**Background**

Builders of pumps, boilers and pipework need a mechanical dial pressure gauge with its connection at the bottom. Fitters screw it upright into a port, often close to a wall. Some of the plant vibrates and sends pressure pulses, so the case must also take a glycerine fill.

**Goals**

- Show 0 to 1 MPa in steps of 0.02 MPa, with an error of no more than 0.01 MPa anywhere on the scale.
- Spread the scale over at least 240 degrees, on a circle at least 70 mm across.
- Keep its accuracy after brief surges to 1.3 MPa.
- Stay readable on a pulsing, vibrating pump.
- If the pressure-holding part bursts, keep the window in place.
- Open for the check every two years, and close again with the same parts.

**Constraints**

- Port: M20 x 1.5, sealed by a flat washer. The stem has a 20 mm shank and a centring spigot 6 mm across and 3 mm long. Fitters use a 22 mm spanner.
- Stem axis no more than 16 mm from the wall behind.
- No more than 125 mm wide and 55 mm deep.
- Dry mass no more than 0.6 kg, since it hangs on the port.
- Media: water, air and mineral oil.
- Surroundings: -60 to +60 °C dry, -15 to +60 °C filled.
- Sealed to IP65; washed with soapy water.
- A hand may lean on the front rim with 100 N, in any direction.
- 60,000 a year, at a factory cost of no more than 12 US dollars.

## Design

## What the numbers ask

An error of 0.01 MPa is 1% of the scale. I choose a 270 degree sweep, so 1% is 2.7 degrees, or 1.9 mm on a scale 82.6 mm across. Friction, play, uneven gearing and heat must all fit inside that.

The worst cases are:

- **Surge:** 1.3 MPa, above full scale.
- **Hand on the rim:** 100 N pushing back on the bezel, either at the top, 82.5 mm above the lower case screw, or at the side, 55.5 mm from the line of the screws.
- **Burst:** full pressure released into a sealed case.

## Getting enough movement from 1 MPa

| Choice | Option | Result |
|---|---|---|
| Pressure element | Flat diaphragm round the stem | The wall limits it to about 30 mm across. In bronze at 220 MPa it lifts about 0.1 mm (0.17pa⁴/Et³). Lost. |
| | C-shaped Bourdon tube | Its tip moves 3.9 mm. Chosen. |
| Drive to pointer | Link straight to a crank | 3.9 mm over 270 degrees needs a 0.8 mm crank, which also passes a dead point. Lost. |
| | Link, toothed sector and pinion | 12:1. Chosen. |
| Case | Cast brass, 2.5 mm | About 0.3 kg more than 0.7 mm steel, which breaks the mass limit. Lost. |
| | Die-cast aluminium | Light enough, but needs machined sealing faces and a coating. Lost on cost. |
| | Drawn stainless sheet | Chosen. |
| Front ring | Crimped | Cannot be reopened. Lost. |
| | Bayonet | Opens with a 20 degree twist. Chosen. |

The tube is flat oval phosphor bronze, 16 x 4 mm with a 0.5 mm wall, bent through 225 degrees at a mean radius of 32 mm. I estimate that 1 MPa opens it by 5 degrees at about 220 MPa; both figures need testing.

The sector's arm is 9.88 mm long, so 3.86 mm of pull from rest swings it 22.5 degrees, and 12:1 gives 270. The pointer rests at true zero, on the zero mark, and the stop pin stands 5 degrees clear below it. A pin that held the pointer 4 degrees above true zero would keep it at zero up to 0.015 MPa, more than the error allowed; a pin close below would hide a zero that has shifted. The link stands within 2 degrees of square to the arm at mid-scale. Each half of the tip's travel then swings the sector 11.2 to 11.3 degrees, so the scale is even.

## Fitting it between wall and window

The tube lies beside the socket, not in front of it. In front, even with the movement inside its curve, its 16 mm would replace the movement's 7.4 mm and take the depth from 48 to about 57 mm, over the limit. The movement sits on the socket's front face, with dial, pointer and window ahead of it.

The stem axis is 14 mm from the back. A 3 mm face washer round a hole for the socket's 24 mm corners would reach 12 + 3 = 15 mm, and the case's rounded back edge takes another 2.1 mm. That makes 17.1 mm, more than the 16 mm allowed. The stem seal is therefore a rubber ring in a groove of the socket, squeezed radially by a collar of the case.

The socket carries everything. Its tongue reaches past the dial centre, so two M5 screws hold the case back 31 mm apart. A hand at the top pulls the upper screw with about 100 x 82.5 / 31 = 266 N. A hand at the side is worse: the case tips over the far edge of its seat, only 4.8 mm from the screws, and pulls the two together with about 100 x (55.5 + 4.8) / 4.8 = 1,260 N. A rib 5.3 mm deep stiffens the back and hides the screw heads.

## Keeping play and surges off the scale

- A bronze hairspring, 0.1 x 0.5 mm and six turns long, is wound half a turn at zero. It loads teeth and pivots to one side with about 0.07 N·mm (EIθ/L).
- A finger on the back plate stops the tube's tip at 1.2 MPa. A surge then loads neither teeth nor pointer.
- A 0.8 mm hole in a screw-in restrictor damps pulses. It comes out through the inlet for cleaning.
- One movement pillar anchors the hairspring. The other stops the sector 8 degrees below rest while the link is still loose, so the teeth stay in mesh.

## Sealing a case that must open

The bezel has four lugs that run under ramps in the case rim. They press the window onto a silicone gasket, whose rib goes from 3.8 to 3.0 mm, a 21% squeeze. The stem seal is squeezed 19%. Silicone stays flexible down to about -60 °C and suits glycerine.

Friction alone would not surely keep the bezel from turning back: vibration could work it loose and free the window. An M3 x 4 screw therefore locks its skirt to the case rim, outside the gasket. The rim's 0.7 mm sheet would hold 1.4 turns of thread, so it is drawn in round the hole to 1.5 mm, which holds three. A hand pushing along the rim with 100 N shears the screw's 4.5 mm² core at about 22 MPa. Thread-locking compound, fresh at each check, keeps the screw in.

A rubber plug closes the fill hole at the top. I estimate that it blows out at 50 kPa. The pressure then pushes the window with π x 51.7² x 0.05 = 420 N. With the gasket's own push, which I estimate at 180 N, that is 150 N per lug.

The plug's nipple is clipped off to vent a filled case, but a dry case stays sealed. Closed at 20 °C, its air gains 101 x 40/293 = 14 kPa at 60 °C and loses 28 kPa at -60 °C, which shifts the reading by 0.014 MPa down or 0.028 MPa up. The bronze tube also softens by about 0.04% per kelvin, or 1.6% at 60 °C. The plug needs a vent that breathes but keeps out water jets, and the linkage a bimetal strip; neither is in the model yet.

## Materials and processes at 60,000 a year

| Pieces | Material | Process and what it asks |
|---|---|---|
| Socket | brass CW617N | 22 mm square bar, turned and milled; the bar's faces are the spanner flats |
| Bourdon tube | phosphor bronze | rolled and stress relieved; one radius, short straight ends |
| Hairspring | phosphor bronze | coiled and heat set; coils clear of each other |
| End piece, link, two plates | brass C260 | stamped; bearings reamed |
| Sector | brass C260 | blanked, then hobbed on its bore |
| Pinion shaft, collet | brass C360 | turned; pinion hobbed, collet slit |
| Sector arbor, pointer hub | brass C260 | turned, then staked |
| Pillars, link rivets, stop pin, restrictor | brass C260 | cold headed; the restrictor also thread rolled and drilled |
| Dial, pointer | aluminium 5052-H32 | stamped and painted; dial ticks engraved and inked |
| Case, bezel | stainless steel 304 | drawn and pierced; collar and lugs formed from the side; hole for the locking screw drawn in and tapped |
| Window | acrylic | injection moulded; gate hidden by the gasket |
| Gasket, stem seal, plug | silicone | compression moulded; parting lines off the sealing bands |

Brass suits the three media and costs less to machine than stainless steel. Acrylic makes the window a single moulding.

Bought parts are two M3 x 6 movement screws, two M1.6 x 3 dial screws, one M3 x 4 locking screw, and two M5 x 8 sealing screws with O-rings.

## Assembly that leaves the adjustments open

1. Solder tube, socket and end piece in one jig. Leak test and age by pressure cycles.
2. Build the movement between its plates with the hairspring wound, and rivet the pillars.
3. Screw the movement to the socket and rivet the link to the end piece.
4. Fit restrictor and stem seal. Tilt the works into the case, lay them flat, slide them home and fit the case screws.
5. Set span at the sector's looped tail and linearity at the link's bow, while both can be reached.
6. Fit the dial. Press on the pointer at 0.5 MPa, where the hairspring has taken up the play.
7. Add gasket, window and bezel, and lock the bezel with its screw; fill if ordered; plug.

## Check against the brief

| Target | Verdict |
|---|---|
| Error up to 0.01 MPa | Missed at -60 and +60 °C until the dry case is vented and the tube's softening compensated. At 20 °C, to be tested over the whole scale. The pointer rests at true zero, 5 degrees clear of the stop pin, so the pin takes up none of the 2.7 degrees allowed |
| Steps, sweep, scale circle | Met: 0.02 MPa, 270 degrees between the end marks (at least 240), 82.6 mm (at least 70) |
| Surge to 1.3 MPa | To be tested; the tip stops at 1.2 MPa, but tube stress keeps rising |
| Pulses and vibration | To be tested, dry and filled |
| Window stays in after a burst | To be tested |
| Reopening | Opening met: one screw and a 20 degree twist, with no part destroyed. Whether the used gasket still seals is to be tested |
| Port and spanner | Met: M20 x 1.5, 20 mm shank, 6 x 3 mm spigot, 22 mm flats |
| Wall distance, width, depth | Met: 14, 111 and 48 mm, against 16, 125 and 55 mm |
| Dry mass | Met on the estimate, 0.46 to 0.50 kg of the 0.6 kg allowed |
| Media | Met by copper alloys and tin-silver solder |
| Temperature, IP65, washing | To be tested |
| 100 N on the rim | To be tested; a push at the side, across the narrow seat, is hardest on the screws and the sheet beside them. How far the 0.7 mm back bends at the seat's edge must be worked out first; if it yields, the seat must be wider |
| 12 dollars at 60,000 a year | Not costed; served by sheet case, brass works and moulded window. Pieces, bought parts and assembly time must be priced before release |

I accept these trade-offs:

- Solvents craze the window.
- Silicone oil would swell the seals, so that fill needs fluorosilicone ones.
- Soft-soldered seams mean that steam must come through a siphon.
- Resetting the span means taking off pointer and dial.
- The bezel's lock costs one more part, and a screw to undo at each check.

design.py (build123d, millimetres) builds the pieces and their assembly, and ends with product, the parts list, where each made piece names the folder of its shop programs. Its other words: bodies: what moves as one, the first standing still; joins: how the copies of a body hold; joints: a tree, each at 0 in the pose drawn; holds_by: the pair that keeps a setting, or hand, or load; flexible: thin and springy; stops: copies that meet at the end of a range; loops: pins that close a linkage; couples: gears, screws, belts and cables; springs: their two ends; order: each copy with the way it comes from, and how far; show: about six seconds of the product at work; stands: false if it is held, hung or bolted down; mounted: what a wall, door or bench holds; set: formed after fitting; flexes: a piece that bends as the hinge; yearly: how many are made in a year; spec: the ratings, loads, sizes and flows of such a product; turn: leaves its place by turning.

FILE: design.py
from math import acos, asin, cos, degrees, radians, sin, tan

from build123d import *

BEZEL_R, BEZEL_H, CASE_R, DEPTH = 111 / 2, 17, 99 / 2, 48
FACE_Y, STEM_Z, FLATS = -85, 14, 22

# Socket; its end is an M20 x 1.5 gauge shank to GOST 2405 and EN 837-1
THREAD_D, THREAD_PITCH, SHANK_L, RELIEF_D, RELIEF_L, NOSE_L = 20, 1.5, 20, 17.5, 3, 2
SPIGOT_D, SPIGOT_L, INLET_D, CORNER_D = 6, 3, 3.2, 24
TIP_Y, SHOULDER_Y = FACE_Y - SPIGOT_L, FACE_Y + SHANK_L
NECK_D, NECK_Y, NECK_L, BLOCK_Y, SEAT_Z, SEAT_Y = 19, -53.2, 4, -40, 6, -45.5
WAIST_Y, WAIST_R, STEP_Y, TOP_Y, TONGUE_W = -26, 6, -16, 9, 11
BORE_D, BORE_Y, PORT_D, PORT_L, INLET_L, INLET_CHAMFER = 2.5, -33, 2.5, 7, 27, 0.3
RESTRICTOR_M, RESTRICTOR_L, RESTRICTOR_TAP, KEY_AF, KEY_L, ORIFICE_D = 3, 4, 5, 1.5, 2, 0.8
CASE_SCREWS, PLATE_SCREWS = [(0, -27), (0, 4)], [(0, -21), (0, -37)]
CASE_M, CASE_SCREW_L, CASE_HOLE, CASE_TAP, CASE_DRILL = 5, 8, 5.2, 10, 11.5
RING_D, RING_CORD, GLAND_D, GLAND_H = 5.5, 1, 7.8, 0.75  # under the heads of the case screws
PLATE_M, PLATE_HOLE, PLATE_TAP, PLATE_DRILL = 3, 3.1, 6, 7

# Case and bayonet bezel
WALL, BEZEL_T, BEND_R, RIM_Z = 0.7, 0.6, 1.4, 39.5  # sheet thicknesses
COLLAR_Y, COLLAR_BORE, COLLAR_BLEND, COLLAR_BEND = -52.5, 26.4, 4, 0.7
RIM_R, LIP_Z, TWIST, NOTCH_R, NOTCH_W = 54.6, 32, 20, 53, 11
DISH_L, DISH_W, DISH_SLOPE, FILL_D, PAD_D, PAD_Y = 74, 10.5, 35, 13, 19, 49.8
SKIRT_Z, SIGHT_R, LAND_R, CROWN_R = DEPTH - BEZEL_H, 48, 49.3, 3.5
LUG_ANGLES, LUG_W, LUG_H, LUG_DEPTH = [13 + 90 * k for k in range(4)], 7, 3.4, 1
WINDOW_Z, WINDOW_T, GASKET_R = 42.5, 4, 47.5  # window thickness
WINDOW_R, RIB_R, GASKET_WEB, SEAL_LEAD, PLUG_SEAT = 53, 51.7, 1, 1, -0.2
GATE_X, RIM_SQUEEZE, SEAL_SQUEEZE, COLLAR_SQUEEZE = 52.6, 0.55, 0.25, 0.6
LOCK_ANGLE, LOCK_Z, LOCK_M, LOCK_L, LOCK_HOLE = -30, 34.7, 3, 4, 3.4  # the screw that keeps the bezel from turning back
LOCK_NECK_D, LOCK_NECK = 3.8, 1.5  # the case rim is drawn in round its thread

# Dial and pointer; the pointer rests at true zero, 5 degrees clear of the stop pin
DIAL_Z, DIAL_R, DIAL_T = 32.4, 48.2, 0.8  # thickness
DIAL_SCREWS, DIAL_M, DIAL_HOLE = [(-6.2, -22.5), (6.2, -22.5)], 1.6, 1.7
SCALE_R, SWEEP, DIVISIONS, REST, ZERO_SPLIT = 41.3, 270, 50, 225, 0.8
TRAVEL = REST - 90 + SWEEP / 2
TICK_W, TICK_DEPTH, SHORT_TICK, LONG_TICK, BOLD_L, BOLD_W = 0.5, 0.24, 4.5, 7, 4.5, 1.4
POINTER_Z, POINTER_T, POINTER_L, TAIL_L, BOSS_D = 36.5, 0.5, 38, 17.5, 8.6
HUB_D, HUB_SEAT_D, HUB_SLEEVE_D, HUB_CAP, HUB_L = 6.2, 4, 3.6, 0.7, 2.5
PIN_D, PIN_R, PIN_ANGLE = 1.5, 31, REST + 7.6
PIN_STEPS = [(PIN_D, 0), (2 * PIN_D, 0.6), (PIN_D, 4.8)]

# Bourdon tube, flat oval; from rest, 1 MPa opens it by 5 degrees and pulls the link 3.9
TUBE_R, TUBE_W, TUBE_H, TUBE_WALL, TUBE_Z = 32, 4, 16, 0.5, 15.8
TUBE_START, TUBE_ARC, ROOT_L, TIP_L, OPENING, OVERLOAD = 248, 225, 6, 4, 5, 1.2
SOLDER, CAP_T, CAP_BEND, CAP_W, CAP_H, CAP_LAP, CAP_REACH = 0.1, 0.5, 0.4, 4.3, 17, 3, 5

# Movement; heights on its shafts count from the top of the back plate
PLATE_T, BACK_Z = 1.6, STEM_Z + FLATS / 2
FLOOR_Z, FRONT_Z = BACK_Z + PLATE_T, DIAL_Z - PLATE_T
GAP = FRONT_Z - FLOOR_Z
MODULE, PINION_TEETH, SECTOR_TEETH, SHIFT, BACKLASH = 0.3, 12, 144, 0.3, 0.02
PIVOT_D, PIVOT_L, JOURNAL_D, SHAFT_D, PLAY, TIGHT, END_PLAY = 2, 1, 2.5, 3, 0.05, 0.01, 0.2
SECTOR_Z, SECTOR_T, FAN, ARM, ARBOR_ANGLE, UNDERRUN, BANKING_R = 1, 0.8, (-38.75, 13.75), 9.88, -27, 8, 11
ARBOR_FOOT = [(PIVOT_D - PLAY, END_PLAY), (4.5, SECTOR_Z)]
ARBOR_TOP = [(2.6, GAP - END_PLAY), (PIVOT_D - PLAY, GAP + PIVOT_L)]
PINION_FACE, NOSE_Z, SHAFT_L, TAPER = (0.5, 2.4), 6.4, 10.8, 1 / 20
LINK_L, LINK_W, LINK_T, BOW_W, BOW_H = 18, 2, 0.6, 7, 7
EYE_D, RIVET_D, RIVET_NECK, RIVET_HEAD = 5, 1.4, 1.1, 0.7
RIVET_FOOT = [(3.2, -RIVET_NECK), (PIVOT_D - PLAY, 0)]
PILLAR_D, TENON_D, SINK_D, RIVET_PLAY, PAINT_PLAY = 4, 2.5, 3.6, 0.1, 0.15
COLLET_D, COLLET_L, COLLET_BORE, COLLET_LEAD, SLIT_W, ANCHOR_D = 5, 1.5, SHAFT_D - 0.02, 0.15, 0.8, 0.6
HAIR_Z = PINION_FACE[1] + COLLET_L / 2
HAIR_T, HAIR_H, HAIR_R, HAIR_STEP, HALF_TURNS, HAIR_TAIL = 0.1, 0.5, 3.3, 0.4, 12, 10
HOOK_L, HOOK_R, WRAP_R = 1.3, 0.3, PILLAR_D / 2 + HAIR_T
HOOK_X = HOOK_L + HOOK_R - HAIR_R
HAIR_RADII = [HAIR_R + HAIR_STEP * k for k in range(HALF_TURNS)]

UP = (Align.CENTER, Align.CENTER, Align.MIN)


def polar(r, angle):
    return Vector(r * cos(radians(angle)), r * sin(radians(angle)))


LOCK = Rot(Z=LOCK_ANGLE) * Pos(BEZEL_R, 0, LOCK_Z) * Rot(Y=90)  # under the head of the bezel's locking screw; z points out
# Frames at the tube's ends: x points out from the C, y back along the tube
ROOT = Rot(Z=TUBE_START) * Pos(TUBE_R, ROOT_L)
CAP = Rot(Z=TUBE_START - TUBE_ARC) * Pos(TUBE_R, -TIP_L - SOLDER)
POLE = polar(TUBE_R * sin(radians(TUBE_ARC / 2)) / radians(TUBE_ARC / 2), TUBE_START - TUBE_ARC / 2)  # the centroid of the C
TIP_STOP = Pos(POLE) * Rot(Z=OVERLOAD * OPENING) * Pos(-POLE) * CAP  # the end piece at overload
ARBOR = polar(MODULE * (PINION_TEETH + SECTOR_TEETH) / 2, ARBOR_ANGLE)
TIP_PIN = (CAP * Pos(0, -CAP_REACH)).position
SPAN = TIP_PIN - ARBOR
ARM_ANGLE = SPAN.get_signed_angle(Vector(1, 0)) - degrees(acos((ARM**2 + SPAN.length**2 - LINK_L**2) / (2 * ARM * SPAN.length)))
ARM_PIN = ARBOR + polar(ARM, ARM_ANGLE)
LINK_ANGLE = (TIP_PIN - ARM_PIN).get_signed_angle(Vector(1, 0))
LINK_Z = FLOOR_Z + SECTOR_Z + (SECTOR_T + RIVET_NECK) / 2
CAP_RISE = LINK_Z - (RIVET_NECK + CAP_T) / 2 - TUBE_Z
HAIR_END = Vector(-HAIR_R - HAIR_STEP * HALF_TURNS, HAIR_TAIL)
# One pillar anchors the hairspring; the other stops the unlinked sector below zero, in mesh and with the spring still wound
BANKING_ANGLE = ARBOR_ANGLE + 180 + FAN[0] - UNDERRUN - degrees(asin(PILLAR_D / 2 / BANKING_R))
PILLARS = [HAIR_END + (WRAP_R, 0), ARBOR + polar(BANKING_R, BANKING_ANGLE)]


def turned(*points):
    """Revolves (radius, z) points about Z."""
    with BuildPart() as body:
        with BuildSketch(Plane.XZ):
            Polygon(*points, align=None)
        revolve(axis=Axis.Z)
    return body.part


def stepped(start, *steps):
    """A round piece that rises from z = start in steps of (diameter, top)."""
    points = [(0, start)]
    for d, top in steps:
        points += [(d / 2, points[-1][1]), (d / 2, top)]
    return turned(*points, (0, points[-1][1]))


def tip_radius(teeth, shift):
    return MODULE * (teeth / 2 + 1 + shift)


def gear(teeth, shift, start, end):
    """The slice of a 20 degree involute wheel between two tooth gaps."""
    involute = lambda a: tan(a) - a
    pitch, tip, pressure, step = MODULE * teeth / 2, tip_radius(teeth, shift), radians(20), 360 / teeth
    base, root = pitch * cos(pressure), tip - 2.25 * MODULE
    foot = max(base, root)
    half = lambda r: step / 4 + degrees((shift * MODULE * tan(pressure) - BACKLASH / 2) / pitch + involute(pressure) - involute(acos(base / r)))
    with BuildSketch(mode=Mode.PRIVATE) as tooth:
        with BuildLine():
            CenterArc((0, 0), tip, 0, half(tip))
            ThreePointArc(*[polar(r, half(r)) for r in (foot, (foot + tip) / 2, tip)])
            if foot > root:
                Line(polar(root, half(foot)), polar(foot, half(foot)))
            CenterArc((0, 0), root, half(foot), step / 2 - half(foot))
            Line(polar(root, step / 2), (0, 0))
            mirror(about=Plane.XZ)
        make_face()
    with BuildSketch(mode=Mode.PRIVATE) as wheel:
        with PolarLocations(0, round((end - start) / step), start + step / 2, end - start):
            add(tooth.sketch)
    return wheel.sketch


def stem_profile():
    """(radius, y) from the spigot's tip to the corners of the square block."""
    chamfer = (THREAD_D - RELIEF_D) / 2
    return [(SPIGOT_D / 2 - 0.25, TIP_Y), (SPIGOT_D / 2, TIP_Y + 0.25), (SPIGOT_D / 2, FACE_Y), (RELIEF_D / 2, FACE_Y),
            (RELIEF_D / 2, FACE_Y + NOSE_L), (THREAD_D / 2, FACE_Y + NOSE_L + chamfer), (THREAD_D / 2, SHOULDER_Y),
            (CORNER_D / 2 - 1.2, SHOULDER_Y), (CORNER_D / 2, SHOULDER_Y + 1.2), (CORNER_D / 2, BLOCK_Y - 2), (CORNER_D / 2 + 4, BLOCK_Y)]


def make_socket():
    """Its tongue reaches to the middle of the case, so that the back is held at two places far apart."""
    with BuildPart() as socket:
        with BuildSketch():
            Polygon((0, TIP_Y), *stem_profile(), (FLATS, TOP_Y), (0, TOP_Y), align=None)
            for d, y, width in ((RELIEF_D, SHOULDER_Y - RELIEF_L, RELIEF_L), (NECK_D, NECK_Y, NECK_L)):
                with Locations((d / 2, y)):
                    Rectangle(FLATS, width, align=Align.MIN, mode=Mode.SUBTRACT)
            with Locations((0, TIP_Y)):
                Rectangle(BORE_D / 2, BORE_Y - TIP_Y, align=Align.MIN, mode=Mode.SUBTRACT)
                Rectangle(RESTRICTOR_M / 2, INLET_L + RESTRICTOR_TAP, align=Align.MIN, mode=Mode.SUBTRACT)
                Rectangle(INLET_D / 2, INLET_L, align=Align.MIN, mode=Mode.SUBTRACT)
                RegularPolygon(INLET_D / 2 + INLET_CHAMFER, 4, mode=Mode.SUBTRACT)
        revolve(axis=Axis.Y)
        Box(FLATS, -2 * TIP_Y, FLATS, mode=Mode.INTERSECT)
        with Locations((0, SEAT_Y, SEAT_Z - STEM_Z)):
            Box(FLATS, TOP_Y - SEAT_Y, FLATS, align=(Align.CENTER, Align.MIN, Align.MAX), mode=Mode.SUBTRACT)
        with Locations((0, STEP_Y)):
            Box(FLATS, TOP_Y - STEP_Y, FLATS, align=(Align.CENTER, Align.MIN, Align.MIN), mode=Mode.SUBTRACT)
        with BuildSketch():
            with Locations((TONGUE_W / 2, WAIST_Y)):
                RectangleRounded(FLATS, 2 * FLATS, WAIST_R, align=Align.MIN)
            mirror(about=Plane.YZ)
        extrude(amount=FLATS, both=True, mode=Mode.SUBTRACT)
        with BuildSketch(Plane(ROOT * Rot(X=90))):
            with Locations((0, TUBE_Z - STEM_Z)):
                SlotOverall(TUBE_H + 2 * SOLDER, TUBE_W + 2 * SOLDER, rotation=90)
        extrude(amount=2 * ROOT_L, mode=Mode.SUBTRACT)
        with Locations(ROOT * Rot(X=-90)):
            Cylinder(PORT_D / 2, PORT_L, align=UP, mode=Mode.SUBTRACT)
        with Locations(*[(x, y, FLATS / 2) for x, y in PLATE_SCREWS]):
            Hole(PLATE_M / 2, PLATE_TAP)
        with Locations(*[Pos(x, y, SEAT_Z - STEM_Z) * Rot(X=180) for x, y in CASE_SCREWS]):
            Hole(CASE_M / 2, CASE_TAP)
    return socket.part


def make_restrictor():
    """An M3 grub screw whose fine hole damps pressure pulses; a hexagon key takes it out for cleaning."""
    with BuildPart() as restrictor:
        Cylinder(RESTRICTOR_M / 2, RESTRICTOR_L, align=UP)
        with BuildSketch(Plane.XY.offset(RESTRICTOR_L)):
            RegularPolygon(KEY_AF / 2, 6, major_radius=False)
        extrude(amount=-KEY_L, mode=Mode.SUBTRACT)
        Hole(ORIFICE_D / 2)
    return restrictor.part


def make_bourdon_tube():
    with BuildPart() as tube:
        with BuildLine():
            root = Line((TUBE_R, ROOT_L), (TUBE_R, 0))
            arc = JernArc(root @ 1, root % 1, TUBE_R, -TUBE_ARC)
            Line(arc @ 1, arc @ 1 + (arc % 1) * TIP_L)
        with BuildSketch(Plane.XZ.offset(-ROOT_L)):
            with Locations((TUBE_R, 0)):
                SlotOverall(TUBE_H, TUBE_W, rotation=90)
                SlotOverall(TUBE_H - 2 * TUBE_WALL, TUBE_W - 2 * TUBE_WALL, rotation=90, mode=Mode.SUBTRACT)
        sweep()
    return tube.part


def make_end_piece():
    """A channel that caps the tube, with a lug bent out for the link."""
    web = CAP_W - 2 * CAP_BEND
    with BuildPart() as cap:
        with BuildSketch():
            with Locations((0, CAP_LAP)):
                RectangleRounded(CAP_W + 2 * CAP_T, 2 * (CAP_LAP + CAP_T), CAP_BEND + CAP_T)
                RectangleRounded(CAP_W, 2 * CAP_LAP, CAP_BEND, mode=Mode.SUBTRACT)
            split(bisect_by=Plane.XZ.offset(-CAP_LAP))
        extrude(amount=CAP_H / 2, both=True)
        with BuildSketch(Plane.YZ) as lug:
            Polygon((0, 0), (0, CAP_RISE + CAP_T), (-CAP_REACH, CAP_RISE + CAP_T), (-CAP_REACH, CAP_RISE), (-CAP_T, CAP_RISE), (-CAP_T, 0), align=None)
            fillet(lug.vertices().sort_by_distance((-CAP_T, CAP_RISE))[0], CAP_BEND)
            fillet(lug.vertices().sort_by_distance((0, CAP_RISE + CAP_T))[0], CAP_BEND + CAP_T)
        extrude(amount=web / 2, both=True)
        with Locations((0, -CAP_REACH, CAP_RISE)):
            Cylinder(EYE_D / 2, CAP_T, align=UP)
            Hole(PIVOT_D / 2)
    return cap.part


def make_link():
    """Its bow is pinched or spread until the link stands square to the sector's tail at mid-scale."""
    with BuildPart() as link:
        with BuildSketch() as outline:
            with Locations((LINK_L / 2, 0)):
                SlotOverall(2 * BOW_H, BOW_W, rotation=90)
                split(bisect_by=Plane.XZ)
                Rectangle(LINK_L, LINK_W)
                SlotOverall(2 * (BOW_H - LINK_W), BOW_W - 2 * LINK_W, rotation=90, mode=Mode.SUBTRACT)
            with Locations((0, 0), (LINK_L, 0)):
                Circle(EYE_D / 2)
            fillet(outline.vertices().filter_by(lambda v: 0.5 < abs(v.Y) < LINK_W), 1)
        extrude(amount=LINK_T)
        with Locations((0, 0), (LINK_L, 0)):
            Hole((RIVET_D + RIVET_PLAY) / 2)
    return link.part


def make_link_rivet():
    return stepped(-RIVET_NECK - RIVET_HEAD, *RIVET_FOOT, (RIVET_D, LINK_T), (2.1, LINK_T + 0.5))


def make_sector(toothed=True):
    """The looped tail is opened or closed to set the span."""
    with BuildPart() as sector:
        with BuildSketch(Plane.XY.rotated((0, 0, ARM_ANGLE - ARBOR_ANGLE - 180))):
            with Locations((ARM / 2 + 1, 0)):
                SlotOverall(20, ARM, rotation=90)  # the loop
                SlotOverall(16, ARM - 4, rotation=90, mode=Mode.SUBTRACT)
            split(bisect_by=Plane.XZ)
            with Locations((ARM, 0)):
                Circle(EYE_D / 2)
                Circle(PIVOT_D / 2, mode=Mode.SUBTRACT)
        with BuildSketch():
            if toothed:
                add(gear(SECTOR_TEETH, -SHIFT, *FAN))
            else:
                Polygon((0, 0), *[polar(25, a) for a in FAN], align=None)
                Circle(tip_radius(SECTOR_TEETH, -SHIFT), mode=Mode.INTERSECT)
            SlotCenterPoint(polar(7, sum(FAN) / 2), (0, 0), 7)
        extrude(amount=SECTOR_T)
        Hole(SHAFT_D / 2)
    return sector.part


def make_sector_arbor():
    top = SECTOR_Z + SECTOR_T
    return stepped(-PIVOT_L, *ARBOR_FOOT, (SHAFT_D, top), (SHAFT_D + 0.6, top + 0.3), *ARBOR_TOP)


def pinion_steps(wheel_d):
    return [(PIVOT_D - PLAY, END_PLAY), (SHAFT_D, PINION_FACE[0]), (wheel_d, PINION_FACE[1]), (SHAFT_D, GAP - END_PLAY), (JOURNAL_D - PLAY, NOSE_Z)]


def nose_d(z):
    """The pinion shaft's taper, which takes the pointer at any angle."""
    return JOURNAL_D - PLAY - TAPER * (z - NOSE_Z)


def make_pinion_shaft():
    with BuildPart() as shaft:
        add(stepped(-PIVOT_L, *pinion_steps(JOURNAL_D)))
        with Locations((0, 0, NOSE_Z)):
            Cone(nose_d(NOSE_Z) / 2, nose_d(SHAFT_L) / 2, SHAFT_L - NOSE_Z, align=UP)
        chamfer(shaft.edges().sort_by(Axis.Z)[-1], 0.2)
        with BuildSketch(Plane.XY.offset(PINION_FACE[0])):
            add(gear(PINION_TEETH, SHIFT, -180 / PINION_TEETH, 360 - 180 / PINION_TEETH))
        extrude(amount=PINION_FACE[1] - PINION_FACE[0])
    return shaft.part


def make_collet():
    """Slit, so that it springs onto the shaft down to the pinion and can be turned to set the hairspring."""
    with BuildPart() as collet:
        Cylinder(COLLET_D / 2, COLLET_L)
        Hole(COLLET_BORE / 2)
        chamfer(collet.edges().group_by(Axis.Z)[0].sort_by(SortBy.RADIUS)[0], COLLET_LEAD)
        Box(SLIT_W, COLLET_D, COLLET_L, align=(Align.CENTER, Align.MAX, Align.CENTER), mode=Mode.SUBTRACT)
        Cylinder(ANCHOR_D / 2, COLLET_D, rotation=(0, -90, 0), align=UP, mode=Mode.SUBTRACT)
    return collet.part


def make_hairspring():
    with BuildPart() as spring:
        with BuildLine():
            last = Line((HOOK_X, 0), (HOOK_X - HOOK_L, 0))
            last = JernArc(last @ 1, last % 1, HOOK_R, -90)
            for r in HAIR_RADII:
                last = JernArc(last @ 1, last % 1, r, -180)
            last = Line(last @ 1, HAIR_END)
            JernArc(last @ 1, last % 1, WRAP_R, -90)
        with BuildSketch(Plane.YZ.offset(HOOK_X)):
            Rectangle(HAIR_T, HAIR_H)
        sweep()
    return spring.part


def make_pillar():
    sink = (SINK_D - TENON_D) / 2
    with BuildPart() as pillar:
        add(stepped(-PLATE_T - 0.6, (SINK_D, -PLATE_T), (TENON_D, 0), (PILLAR_D, GAP), (TENON_D, GAP + PLATE_T)))
        with Locations((0, 0, GAP + PLATE_T - sink)):
            Cone(TENON_D / 2, SINK_D / 2, sink, align=UP)
    return pillar.part


def plate(side, foot, bearing_d):
    """A movement plate; side and foot list the corners (x, y, radius) toward the tube's tip and round its screws."""
    corners = [(10, -15, 3), (25.5, -15, 4), *side, (4, 4.5, 6), (-4, 14, 4), (-12, 14, 4), (-12, 4, 4), *foot]
    with BuildPart() as blank:
        with BuildSketch() as outline:
            Polygon(*[(x, y) for x, y, r in corners], align=None)
            for x, y, r in corners:
                fillet(outline.vertices().sort_by_distance((x, y))[0], r)
        extrude(amount=PLATE_T)
        Hole(bearing_d / 2)
        with Locations(ARBOR):
            Hole(PIVOT_D / 2)
        with Locations(*PILLARS):
            Hole((TENON_D + RIVET_PLAY) / 2)
    return blank.part


def make_back_plate():
    """Its finger stops the tube's tip at 1.2 MPa, so that a surge loads neither teeth nor pointer."""
    finger = [(TIP_STOP * Pos(x, y)).position for x, y in ((-6.3, 0), (3, 0), (3, 4))]
    with BuildPart() as back:
        add(plate([(p.X, p.Y, 1) for p in finger], [(-5.5, -8, 6), (-5.5, -41.5, 4), (5.5, -41.5, 4), (5.5, -19, 3)], PIVOT_D))
        with Locations(*PLATE_SCREWS):
            Hole(PLATE_HOLE / 2)
    return back.part


def make_front_plate():
    with BuildPart() as front:
        add(plate([(25.5, 4.5, 3)], [(-9.5, -26, 2.5), (-3.2, -26, 2.5), (-3.2, -17, 3), (3.2, -17, 3), (3.2, -26, 2.5), (9.5, -26, 2.5)], JOURNAL_D))
        with Locations(*[p + (0, 0, PLATE_T) for p in PILLARS]):
            CounterSinkHole((TENON_D + RIVET_PLAY) / 2, SINK_D / 2, counter_sink_angle=90)
        with Locations(*DIAL_SCREWS):
            Hole(DIAL_M / 2)
    return front.part


def ticks():
    """(angle, middle radius, length, width) of each mark of the scale."""
    marks = [(REST, SCALE_R - SHORT_TICK - BOLD_W / 2, BOLD_W, 5)]  # the zero band, under a double tick
    for k in range(DIVISIONS + 1):
        angle = 90 + SWEEP / 2 - SWEEP * k / DIVISIONS if k else REST
        length = LONG_TICK if k % 10 == 5 else SHORT_TICK
        marks += [(angle + side, SCALE_R - length / 2, length, TICK_W) for side in ([0] if k else [-ZERO_SPLIT, ZERO_SPLIT])]
        if k % 10 == 0:
            marks.append((angle, SCALE_R - length + TICK_W - BOLD_L / 2, BOLD_L, BOLD_W))
    return marks


def groove(length, width):
    with BuildPart(mode=Mode.PRIVATE) as vee:
        with BuildSketch():
            Rectangle(length, width)
        extrude(amount=-TICK_DEPTH, taper=45)
    return vee.part


def make_dial():
    with BuildPart() as dial:
        Cylinder(DIAL_R, DIAL_T, align=UP)
        Hole(HUB_SEAT_D / 2)
        with Locations(*DIAL_SCREWS):
            Hole(DIAL_HOLE / 2)
        with Locations(polar(PIN_R, PIN_ANGLE)):
            Hole((PIN_D + PAINT_PLAY) / 2)
        add([Rot(Z=angle) * Pos(r, 0, DIAL_T) * groove(length, width) for angle, r, length, width in ticks()], mode=Mode.SUBTRACT)
    return dial.part


def make_stop_pin():
    with BuildPart() as pin:
        add(stepped(-DIAL_T - 0.5, (2.3, -DIAL_T), *PIN_STEPS))
        fillet(pin.edges().sort_by(Axis.Z)[-1], 0.2)
    return pin.part


def make_pointer():
    with BuildPart() as pointer:
        with BuildSketch() as outline:
            with BuildLine():
                Polyline((POINTER_L, 0), (POINTER_L, 0.4), (0, 1.9), (-4, 1.9))
                flare = RadiusArc((-4, 1.9), polar(TAIL_L, 158), -40)
                RadiusArc(flare @ 1, (-TAIL_L, 0), -TAIL_L)
                mirror(about=Plane.XZ)
            make_face()
            fillet(outline.vertices().filter_by(lambda v: abs(v.Y) > BOSS_D / 2), 1.2)
            Circle(BOSS_D / 2)
        extrude(amount=POINTER_T)
        Hole((HUB_SEAT_D + PAINT_PLAY) / 2)
    return pointer.part


def hub_bore():
    """Diameters at the sleeve and at the cap."""
    return [nose_d(POINTER_Z - FLOOR_Z + z) - TIGHT for z in (-HUB_L, POINTER_T + HUB_CAP)]  # a light tap seats it, less tight than this


def make_pointer_hub():
    with BuildPart() as hub:
        add(stepped(-HUB_L, (HUB_SLEEVE_D, -0.3), (HUB_SEAT_D + 0.8, 0), (HUB_SEAT_D, POINTER_T), (HUB_D, POINTER_T + HUB_CAP)))
        with Locations((0, 0, -HUB_L)):
            Cone(*[d / 2 for d in hub_bore()], HUB_L + POINTER_T + HUB_CAP, align=UP, mode=Mode.SUBTRACT)
    return hub.part


def dish(skin):
    """The rib across the case back, grown by skin; its walls stand close beside the screw heads and take their pull."""
    with BuildPart() as recess:
        for z in (skin, SEAT_Z - WALL + skin):
            grow = 2 * ((SEAT_Z - WALL + skin - z) / tan(radians(DISH_SLOPE)) + skin * tan(radians(DISH_SLOPE / 2)))
            with BuildSketch(Plane.XY.offset(z)):
                SlotOverall(DISH_L + grow, DISH_W + grow, rotation=90)
        loft()
    return recess.part


def collar(skin):
    """The bore of the stem collar, grown by skin; it flares into the wall at its sides and top."""
    r = COLLAR_BORE / 2 + skin
    with BuildPart() as funnel:
        for angle in range(0, 80, 10):
            flare = polar(COLLAR_BLEND + WALL - skin, angle)
            grow = COLLAR_BLEND + WALL - skin - flare.X
            with BuildSketch(Plane.XZ.offset(CASE_R + WALL - flare.Y)):
                with Locations((0, STEM_Z + grow / 2)):
                    Ellipse(r + grow, r + grow / 2)
        loft()
        extrude(funnel.faces().sort_by(Axis.Y)[0], amount=-COLLAR_Y - CASE_R - WALL)
    return funnel.part


def pad(skin):
    """The hollow behind the fill plug's flat seat, grown by skin."""
    r, height = PAD_D / 2 + skin * tan(radians(45 / 2)), 2.2
    return Pos(0, PAD_Y - WALL + skin, STEM_Z) * Rot(X=90) * Solid.make_cone(r, r + height, height)


def drawn_case():
    """The cup with its recess, and its rim turned out and down."""
    inner, lip = CASE_R - WALL, RIM_R - WALL
    with BuildPart() as cup:
        with BuildSketch(Plane.XZ) as section:
            Polygon((0, 0), (CASE_R, 0), (CASE_R, RIM_Z - WALL), (lip, RIM_Z - WALL), (lip, LIP_Z),
                    (RIM_R, LIP_Z), (RIM_R, RIM_Z), (inner, RIM_Z), (inner, WALL), (0, WALL), align=None)
            for corner in ((inner, WALL), (CASE_R, RIM_Z - WALL), (lip, RIM_Z - WALL)):
                fillet(section.vertices().sort_by_distance(corner)[0], BEND_R)
            for corner in ((CASE_R, 0), (inner, RIM_Z), (RIM_R, RIM_Z)):
                fillet(section.vertices().sort_by_distance(corner)[0], BEND_R + WALL)
        revolve(axis=Axis.Z)
        add(dish(WALL))
        add(dish(0), mode=Mode.SUBTRACT)
        for z, r in ((0, BEND_R + WALL), (WALL, BEND_R), (SEAT_Z - WALL, BEND_R), (SEAT_Z, BEND_R + WALL)):
            fillet(cup.edges().filter_by(lambda e: abs(e.center().Z - z) < 0.01 and abs(e.center().X) < CASE_R / 2), r)
    return cup.part


def lug_planes(r, turn=0):
    return [Plane.YZ.rotated((0, 0, angle + turn)).offset(r) for angle in LUG_ANGLES]


def ramp():
    """(along the rim, z) of the track of one lug: its stop, its seat and the slope up to the notch."""
    seat_z, half = SKIRT_Z + LUG_H, LUG_W / 2 + 1
    return [(-half, SKIRT_Z), (16, SKIRT_Z), (16, seat_z + 1.6), (half, seat_z), (-half, seat_z)]


def pierced_case(stem_hole):
    with BuildPart() as cup:
        add(drawn_case())
        with BuildSketch(*lug_planes(NOTCH_R, TWIST)):
            Rectangle(NOTCH_W, 2 * DEPTH)
        with BuildSketch(*lug_planes(CASE_R + 1)):
            Polygon(*ramp(), align=None)
        extrude(amount=5, mode=Mode.SUBTRACT)
        with Locations(*CASE_SCREWS):
            Hole(CASE_HOLE / 2)
        with Locations(LOCK * Pos(0, 0, RIM_R - WALL / 2 - BEZEL_R)):
            Cylinder(LOCK_NECK_D / 2, LOCK_NECK - WALL / 2, align=(Align.CENTER, Align.CENTER, Align.MAX))
        with Locations(LOCK):
            Cylinder(LOCK_M / 2, 2 * LOCK_L, mode=Mode.SUBTRACT)
        for d, y in ((FILL_D, CASE_R), (stem_hole, -CASE_R)):
            with Locations((0, y, STEM_Z)):
                Cylinder(d / 2, 10, rotation=(90, 0, 0), mode=Mode.SUBTRACT)
    return cup.part


def make_case():
    """The collar leaves the wall in a bend all round, whose back leads the stem seal into the bore."""
    with BuildPart() as case:
        add([collar(WALL), pad(WALL)])
        with Locations((0, 0, WALL)):
            Cylinder(CASE_R - WALL, DEPTH, align=UP, mode=Mode.SUBTRACT)
        add(pierced_case(THREAD_D))
        add([collar(0), pad(0)], mode=Mode.SUBTRACT)
        with Locations(Pos(0, PAD_Y, STEM_Z) * Rot(X=-90)):
            Hole(FILL_D / 2, 2 * WALL)
        for skin in (WALL, 0):
            flare = case.faces().sort_by_distance((COLLAR_BORE / 2 + skin, -CASE_R, STEM_Z))[0]
            fillet(flare.edges().filter_by(lambda e: e.bounding_box().min.Y > -CASE_R - WALL / 2), COLLAR_BEND + WALL - skin)
    return case.part


def bezel_ring():
    """The bezel as drawn and pierced; its inner edge dips to a flat land, which slides on the window."""
    inner, edge_z, crown, shift = BEZEL_R - BEZEL_T, WINDOW_Z + WINDOW_T, SIGHT_R + 3, BEZEL_T / 4
    face = [(BEZEL_R, DEPTH, CROWN_R), (crown, DEPTH, CROWN_R), (LAND_R, edge_z + BEZEL_T, BEND_R)]
    back = [(LAND_R + shift, edge_z, BEND_R + BEZEL_T), (crown + shift, DEPTH - BEZEL_T, CROWN_R - BEZEL_T), (inner, DEPTH - BEZEL_T, CROWN_R - BEZEL_T)]
    with BuildPart() as ring:
        with BuildSketch(Plane.XZ) as section:
            Polygon((BEZEL_R, SKIRT_Z), *[c[:2] for c in face], (SIGHT_R, edge_z + BEZEL_T), (SIGHT_R, edge_z), *[c[:2] for c in back], (inner, SKIRT_Z), align=None)
            for x, z, r in face + back:
                fillet(section.vertices().sort_by_distance((x, z))[0], r)
        revolve(axis=Axis.Z)
    return ring.part


def make_bezel():
    """Each lug is slit from the skirt along its top and pressed in, so that a square ledge bears under the ramp."""
    with BuildPart() as bezel:
        add(bezel_ring())
        for skin, mode in ((BEZEL_T, Mode.ADD), (0, Mode.SUBTRACT)):
            r, half = BEZEL_R - LUG_DEPTH - skin, LUG_W / 2 + skin * tan(radians(45 / 2))
            with BuildSketch(Plane.XY.offset(SKIRT_Z)):
                with Locations(*[Rot(Z=angle) for angle in LUG_ANGLES]):
                    Polygon((r, -half), (r + 3, -half - 3), (r + 3, half + 3), (r, half), align=None)
                Circle(BEZEL_R, mode=Mode.INTERSECT)
            extrude(amount=LUG_H, mode=mode)
        with Locations(LOCK):
            Cylinder(LOCK_HOLE / 2, 4 * BEZEL_T, mode=Mode.SUBTRACT)
    return bezel.part


def make_window():
    with BuildPart() as window:
        Cone(WINDOW_R, WINDOW_R - WINDOW_T * tan(radians(1)), WINDOW_T, align=UP)
        split(bisect_by=Plane(Pos(GATE_X) * Rot(Y=89)), keep=Keep.BOTTOM)  # a flat on which the gate is cut off
    return window.part


def make_window_gasket():
    """40 Shore A, drawn free: about 180 N squeeze its rib by a fifth between case rim and window. Its wall centres the window in the bezel."""
    foot, web, outer = RIM_Z - RIM_SQUEEZE - WINDOW_Z, SEAL_SQUEEZE - GASKET_WEB, WINDOW_R + 1.6
    rib = [(RIB_R - 0.9, web), (RIB_R - 0.4, foot), (RIB_R + 0.4, foot), (RIB_R + 0.9, web)]
    return turned((GASKET_R, foot), (GASKET_R + GASKET_WEB, foot), (GASKET_R + GASKET_WEB, web), *rib, (outer, web),
                  (outer, WINDOW_T - 1), (WINDOW_R, WINDOW_T - 1), (WINDOW_R, SEAL_SQUEEZE), (GASKET_R, SEAL_SQUEEZE))


def make_stem_seal():
    """Drawn free: its foot fills the socket's groove, and its band is squeezed by a fifth in the straight bore of the collar."""
    inner, outer = NECK_D / 2 - SEAL_SQUEEZE, COLLAR_BORE / 2 + COLLAR_SQUEEZE
    return turned((inner, 0), (FLATS / 2, 0), (outer, SEAL_LEAD), (outer, NECK_L - SEAL_LEAD), (FLATS / 2, NECK_L), (inner, NECK_L))


def make_fill_plug():
    """Hollow up into its nipple, which is clipped off to vent a filled case; if the tube bursts, it blows out before the window."""
    neck = FILL_D / 2 + 0.3
    return turned((0, 5.2), (0.4, 5.2), (2.3, 1.4), (8.5, 1.4), (8.5, PLUG_SEAT), (neck, PLUG_SEAT), (neck, -WALL), (neck + 0.5, -WALL - 0.3),
                  (neck + 0.5, -1.8), (neck - 0.6, -3.2), (neck - 2, -3.2), (neck - 2, 0), (0.8, 0.4), (0.7, 2.4), (0, 2.4))  # bead and hollow


def pan_screw(d, length, head_d, head_h):
    """ISO 7045."""
    with BuildPart() as screw:
        add(stepped(-length, (d, 0), (head_d, head_h)))
        fillet(screw.edges().sort_by(Axis.Z)[-1], head_h * 0.6)
        with BuildSketch(Plane.XY.offset(head_h)):
            Rectangle(d * 1.1, d / 4)
            Rectangle(d / 4, d * 1.1)
        extrude(amount=-head_h * 0.6, mode=Mode.SUBTRACT)
    return screw.part


def make_case_screw():
    """A sealing screw: the rim of its head clamps metal to metal, and an O-ring lies in a groove inside that rim."""
    with BuildPart() as screw:
        add(pan_screw(CASE_M, CASE_SCREW_L, 9.5, 3.7))
        with BuildSketch():
            Circle(GLAND_D / 2)
            Circle(CASE_M / 2, mode=Mode.SUBTRACT)
        extrude(amount=GLAND_H, mode=Mode.SUBTRACT)
    return screw.part


def make_screw_o_ring():
    with BuildPart() as ring:
        Torus((RING_D + RING_CORD) / 2, RING_CORD / 2)
    return ring.part


if __name__ == "__main__":
    pillar, rivet, o_ring = make_pillar(), make_link_rivet(), make_screw_o_ring()
    case_screw, plate_screw, dial_screw = make_case_screw(), pan_screw(PLATE_M, 6, 5.6, 2.4), pan_screw(DIAL_M, 3, 3.2, 1.3)
    assembly = Compound(children=[
        Location((0, 0, STEM_Z)) * make_socket(),  # Socket-1
        Location((0, TIP_Y + INLET_L + RESTRICTOR_L, STEM_Z), (90, 0, 0)) * make_restrictor(),  # Restrictor-1
        Location((0, 0, TUBE_Z), TUBE_START) * make_bourdon_tube(),  # Bourdon tube-1
        Location((0, 0, TUBE_Z)) * CAP * make_end_piece(),  # End piece-1
        Location((ARM_PIN.X, ARM_PIN.Y, LINK_Z), LINK_ANGLE) * make_link(),  # Link-1
        *[Location((p.X, p.Y, LINK_Z)) * rivet for p in (ARM_PIN, TIP_PIN)],  # Link rivet
        Location((ARBOR.X, ARBOR.Y, FLOOR_Z + SECTOR_Z), ARBOR_ANGLE + 180) * make_sector(),  # Sector-1
        Location((ARBOR.X, ARBOR.Y, FLOOR_Z)) * make_sector_arbor(),  # Sector arbor-1
        Location((0, 0, FLOOR_Z), ARBOR_ANGLE + 180 / PINION_TEETH) * make_pinion_shaft(),  # Pinion shaft-1
        Location((0, 0, FLOOR_Z + HAIR_Z)) * make_collet(),  # Collet-1
        Location((0, 0, FLOOR_Z + HAIR_Z)) * make_hairspring(),  # Hairspring-1
        Location((0, 0, BACK_Z)) * make_back_plate(),  # Back plate-1
        Location((0, 0, FRONT_Z)) * make_front_plate(),  # Front plate-1
        *[Location((p.X, p.Y, FLOOR_Z)) * pillar for p in PILLARS],  # Pillar
        *[Location((x, y, FLOOR_Z)) * plate_screw for x, y in PLATE_SCREWS],  # Movement screw
        Location((0, 0, DIAL_Z)) * make_dial(),  # Dial-1
        *[Location((x, y, DIAL_Z + DIAL_T), 45) * dial_screw for x, y in DIAL_SCREWS],  # Dial screw
        Location(polar(PIN_R, PIN_ANGLE) + (0, 0, DIAL_Z + DIAL_T)) * make_stop_pin(),  # Stop pin-1
        Location((0, 0, POINTER_Z), REST) * make_pointer(),  # Pointer-1
        Location((0, 0, POINTER_Z)) * make_pointer_hub(),  # Pointer hub-1
        Location() * make_case(),  # Case-1
        Location((0, NECK_Y, STEM_Z), (-90, 0, 0)) * make_stem_seal(),  # Stem seal-1
        *[Location((x, y, SEAT_Z - WALL), (180, 0, 0)) * case_screw for x, y in CASE_SCREWS],  # Case screw
        *[Location((x, y, SEAT_Z - WALL - GLAND_H / 2)) * o_ring for x, y in CASE_SCREWS],  # Screw O-ring
        Location((0, 0, WINDOW_Z)) * make_window_gasket(),  # Window gasket-1
        Location((0, 0, WINDOW_Z)) * make_window(),  # Window-1
        Location() * make_bezel(),  # Bezel-1
        Location() * LOCK * pan_screw(LOCK_M, LOCK_L, 5.6, 2.4),  # Lock screw-1
        Location((0, PAD_Y, STEM_Z), (-90, 0, 0)) * make_fill_plug(),  # Fill plug-1
    ])

Z, DOWN, TILT = [0, 0, 1], [0, 0, -1], 20
SEALING_SCREW = "sealing pan head screw M5x8, cross recess, stainless, with silicone O-ring 5.5 x 1"


def put(copies, way=Z, travel=20):
    return {"put": copies, "from": list(way), "travel": travel}


def slant(along, lift):
    """A move of the tilted works along and across the stem."""
    return list(Vector(0, along, lift).rotate(Axis.X, TILT))


product = {
    "name": "Bourdon pressure gauge, 100 mm, 0 to 1 MPa, liquid-fillable",
    "yearly": 60000,
    "pieces": {
        "Socket": {"folder": "socket", "material": "brass CW617N", "finish": "brass"},
        "Restrictor": {"folder": "restrictor", "material": "brass C260", "finish": "brass"},
        "Bourdon tube": {"folder": "bourdon_tube", "material": "phosphor bronze", "finish": "bronze", "flexible": True},
        "End piece": {"folder": "end_piece", "material": "brass C260", "finish": "brass"},
        "Link": {"folder": "link", "material": "brass C260", "finish": "brass"},
        "Link rivet": {"folder": "link_rivet", "material": "brass C260", "finish": "brass", "set": True},
        "Sector": {"folder": "sector", "material": "brass C260", "finish": "brass"},
        "Sector arbor": {"folder": "sector_arbor", "material": "brass C260", "finish": "brass", "set": True},
        "Pinion shaft": {"folder": "pinion_shaft", "material": "brass C360", "finish": "brass"},
        "Collet": {"folder": "collet", "material": "brass C360", "finish": "brass"},
        "Hairspring": {"folder": "hairspring", "material": "phosphor bronze", "finish": "bronze", "flexible": True},
        "Back plate": {"folder": "back_plate", "material": "brass C260", "finish": "brass"},
        "Front plate": {"folder": "front_plate", "material": "brass C260", "finish": "brass"},
        "Pillar": {"folder": "pillar", "material": "brass C260", "finish": "brass", "set": True},
        "Dial": {"folder": "dial", "material": "aluminium 5052-H32", "finish": "white paint"},
        "Stop pin": {"folder": "stop_pin", "material": "brass C260", "finish": "brass", "set": True},
        "Pointer": {"folder": "pointer", "material": "aluminium 5052-H32", "finish": "black paint"},
        "Pointer hub": {"folder": "pointer_hub", "material": "brass C260", "finish": "brass", "set": True},
        "Case": {"folder": "case", "material": "stainless steel 304", "finish": "polished stainless steel"},
        "Bezel": {"folder": "bezel", "material": "stainless steel 304", "finish": "polished stainless steel"},
        "Window": {"folder": "window", "material": "acrylic", "finish": "clear"},
        "Window gasket": {"folder": "window_gasket", "material": "silicone", "finish": "#1f5aa6 rubber"},
        "Stem seal": {"folder": "stem_seal", "material": "silicone", "finish": "grey rubber"},
        "Fill plug": {"folder": "fill_plug", "material": "silicone", "finish": "black rubber"},
        "Movement screw": {"bought": "ISO7045 M3x6", "material": "stainless steel 304", "finish": "stainless steel"},
        "Dial screw": {"bought": "ISO7045 M1.6x3", "material": "stainless steel 304", "finish": "stainless steel"},
        "Lock screw": {"bought": "ISO7045 M3x4", "material": "stainless steel 304", "finish": "stainless steel"},
        "Case screw": {"bought": SEALING_SCREW, "material": "stainless steel 304", "finish": "stainless steel",
                       "threads": [{"male": True, "d": CASE_M, "pitch": 0.8, "from": [0, 0, 0], "to": [0, 0, -CASE_SCREW_L]}]},
        "Screw O-ring": {"bought": SEALING_SCREW, "material": "silicone", "finish": "red rubber"},
    },
    "bodies": {
        "frame": ["Socket-1"],
        "tip": ["End piece-1"],
        "link": ["Link-1", "Link rivet-1", "Link rivet-2"],
        "sector": ["Sector-1", "Sector arbor-1"],
        "pointer": ["Pinion shaft-1", "Collet-1", "Pointer hub-1", "Pointer-1"],
    },
    "joins": [
        ["Bourdon tube-1", "Socket-1", "solder"], ["End piece-1", "Bourdon tube-1", "solder"],  # soft solder, tin-silver
        ["Hairspring-1", "Pillar-1", "solder"],  # its hook is soldered in the collet likewise
        ["Restrictor-1", "Socket-1", "glue"], ["Lock screw-1", "Case-1", "glue"],  # low-strength thread-locking compound
        ["Link rivet-1", "Link-1", "stake"], ["Link rivet-2", "Link-1", "stake"], ["Sector arbor-1", "Sector-1", "stake"],
        *[[f"Pillar-{n}", f"{side} plate-1", "stake"] for n in (1, 2) for side in ("Back", "Front")],
        ["Stop pin-1", "Dial-1", "stake"], ["Pointer hub-1", "Pointer-1", "stake"],
        ["Pinion shaft-1", "Collet-1", "press"], ["Pinion shaft-1", "Pointer hub-1", "press"], ["Fill plug-1", "Case-1", "snap"],
        *[[f"{kind} screw-{n}", nut, "glue"] for kind, nut in (("Movement", "Socket-1"), ("Case", "Socket-1"), ("Dial", "Front plate-1")) for n in (1, 2)],  # thread-locking compound
    ],
    "joints": [
        # The tube uncurls along its whole length, so its tip swings nearly as on this hinge
        {"name": "pressure", "type": "hinge", "on": "frame", "moves": "tip", "at": [POLE.X, POLE.Y, TUBE_Z], "axis": Z, "range": [0, OVERLOAD * OPENING], "flexes": "Bourdon tube-1", "holds_by": "load"},
        {"name": "link", "type": "hinge", "on": "tip", "moves": "link", "at": [TIP_PIN.X, TIP_PIN.Y, LINK_Z], "axis": Z},
        {"name": "sector", "type": "hinge", "on": "frame", "moves": "sector", "at": [ARBOR.X, ARBOR.Y, LINK_Z], "axis": Z},
        {"name": "pointer", "type": "hinge", "on": "frame", "moves": "pointer", "at": [0, 0, LINK_Z], "axis": Z, "range": [-OVERLOAD * SWEEP - 4, 0], "holds_by": "load"},  # the linkage gains a little past full scale
    ],
    "loops": [{"between": ["link", "sector"], "at": [ARM_PIN.X, ARM_PIN.Y, LINK_Z], "axis": Z}],
    "couples": [{"follows": "pointer", "drive": "sector", "ratio": -SECTOR_TEETH / PINION_TEETH, "between": ["Pinion shaft-1", "Sector-1"]}],
    # The stop pin catches the pointer only below zero, outside this travel
    "stops": [{"joint": "pressure", "at": OVERLOAD * OPENING, "between": ["End piece-1", "Back plate-1"]}],
    "springs": [{"copy": "Bourdon tube-1", "from": ["frame", list(ROOT.position + (0, 0, TUBE_Z))], "to": ["tip", list(CAP.position + (0, 0, TUBE_Z))]},
                {"copy": "Hairspring-1", "from": ["frame", [HAIR_END.X, HAIR_END.Y, FLOOR_Z + HAIR_Z]], "to": ["pointer", [-COLLET_D / 2, 0, FLOOR_Z + HAIR_Z]]}],
    "order": [
        {"group": "sector", "steps": [{"put": ["Sector arbor-1"]}, put(["Sector-1"]), put(["Link rivet-1"], DOWN), put(["Link-1"])]},
        {"group": "hairspring", "steps": [{"put": ["Collet-1"]}, {"put": ["Hairspring-1"], "path": [[-1.2, 0, 0], [0, 0, 10]]}]},
        {"group": "pinion", "steps": [{"put": ["Pinion shaft-1"]}, put(["@hairspring"])]},
        # The hairspring's tail drops round its pillar and is soldered; the pinion is meshed so that the spring is wound half a turn at zero
        {"group": "movement", "steps": [{"put": ["Back plate-1"]}, put(["Pillar-1", "Pillar-2"]), put(["@sector"]), put(["@pinion"]), put(["Front plate-1"])]},
        # Both seams of the tube are soldered in one jig, which holds the socket and pins the end piece by its eye, within 0.2;
        # the tube is then aged by cycles to 1.5 MPa, before the movement goes on
        {"group": "works", "steps": [
            {"put": ["Socket-1"]}, put(["Bourdon tube-1"], polar(1, TUBE_START - 90), 10), put(["End piece-1"], polar(1, TUBE_START - TUBE_ARC - 90), 10),
            put(["@movement"]), put(["Movement screw-1", "Movement screw-2"]), put(["Link rivet-2"], DOWN, 25),
            put(["Restrictor-1"], [0, -1, 0], 35), put(["Stem seal-1"], [0, -1, 0], 45)]},
        {"group": "dial", "steps": [{"put": ["Dial-1"]}, put(["Stop pin-1"])]},
        {"group": "pointer", "steps": [{"put": ["Pointer-1"]}, put(["Pointer hub-1"])]},
        {"put": ["Case-1"]},
        {"put": ["@works"], "turn": {"at": [0, COLLAR_Y + 1.5, STEM_Z], "axis": [1, 0, 0], "angle": TILT}, "path": [slant(23, 0), slant(0, 1.2), slant(19, 0), [0, 0, 50]]},
        *[put([f"Case screw-{n}", f"Screw O-ring-{n}"], DOWN) for n in (1, 2)],
        # Span and linearity are set with a test pointer on an open ring scale, before the dial covers the sector's tail and the link
        # The pointer is pressed on at 0.5 MPa against a reference gauge, while the hairspring takes up all play
        put(["@dial"]), put(["Dial screw-1", "Dial screw-2"]), put(["@pointer"]), put(["Window gasket-1"]), put(["Window-1"]),
        # The bezel comes on at the notches, and its lugs run down the ramps to their stops; the screw then locks it
        {**put(["Bezel-1"]), "turn": {"at": [0, 0, 0], "axis": Z, "angle": TWIST}},
        put(["Lock screw-1"], polar(1, LOCK_ANGLE)),
        put(["Fill plug-1"], [0, 1, 0]),
    ],
    "show": [{"move": {"pressure": OPENING}, "seconds": 2.5}, {"move": {"pressure": OPENING / 2}, "seconds": 1.2}, {"move": {"pressure": OPENING * 0.7}, "seconds": 0.8}, {"move": {"pressure": 0}, "seconds": 1.5}],
    "stands": False, "mounted": ["Socket-1"],
    "spec": {
        "size": [2 * BEZEL_R, BEZEL_R - TIP_Y, DEPTH], "grams": 460, "bar": 10, "ip": 65, "range_c": [-60, 60],
        "mates": [["Socket-1", "M20x1.5", [0, FACE_Y, STEM_Z], [0, -1, 0]]],
        "wetted": ["Socket-1", "Restrictor-1", "Bourdon tube-1", "End piece-1"], "meets": ["water", "air", "mineral oil"],
        "loads": [{"in": "Bourdon tube-1", "bar": 13}, {"in": "Socket-1", "bar": 13}, {"on": "Case-1", "newtons": 100, "way": DOWN, "at": [0, RIB_R, RIM_Z]}],  # brief overload; a hand on the rim
        "work": [{"drive": "pressure", "by": "fluid", "out": "pointer", "travel": OVERLOAD * TRAVEL}],
        "flows": [{"of": "water", "bar": 10, "in": [0, TIP_Y + 1, STEM_Z], "out": list((CAP * Pos(0, TIP_L, TUBE_Z)).position), "bore": ORIFICE_D}],
    },
}
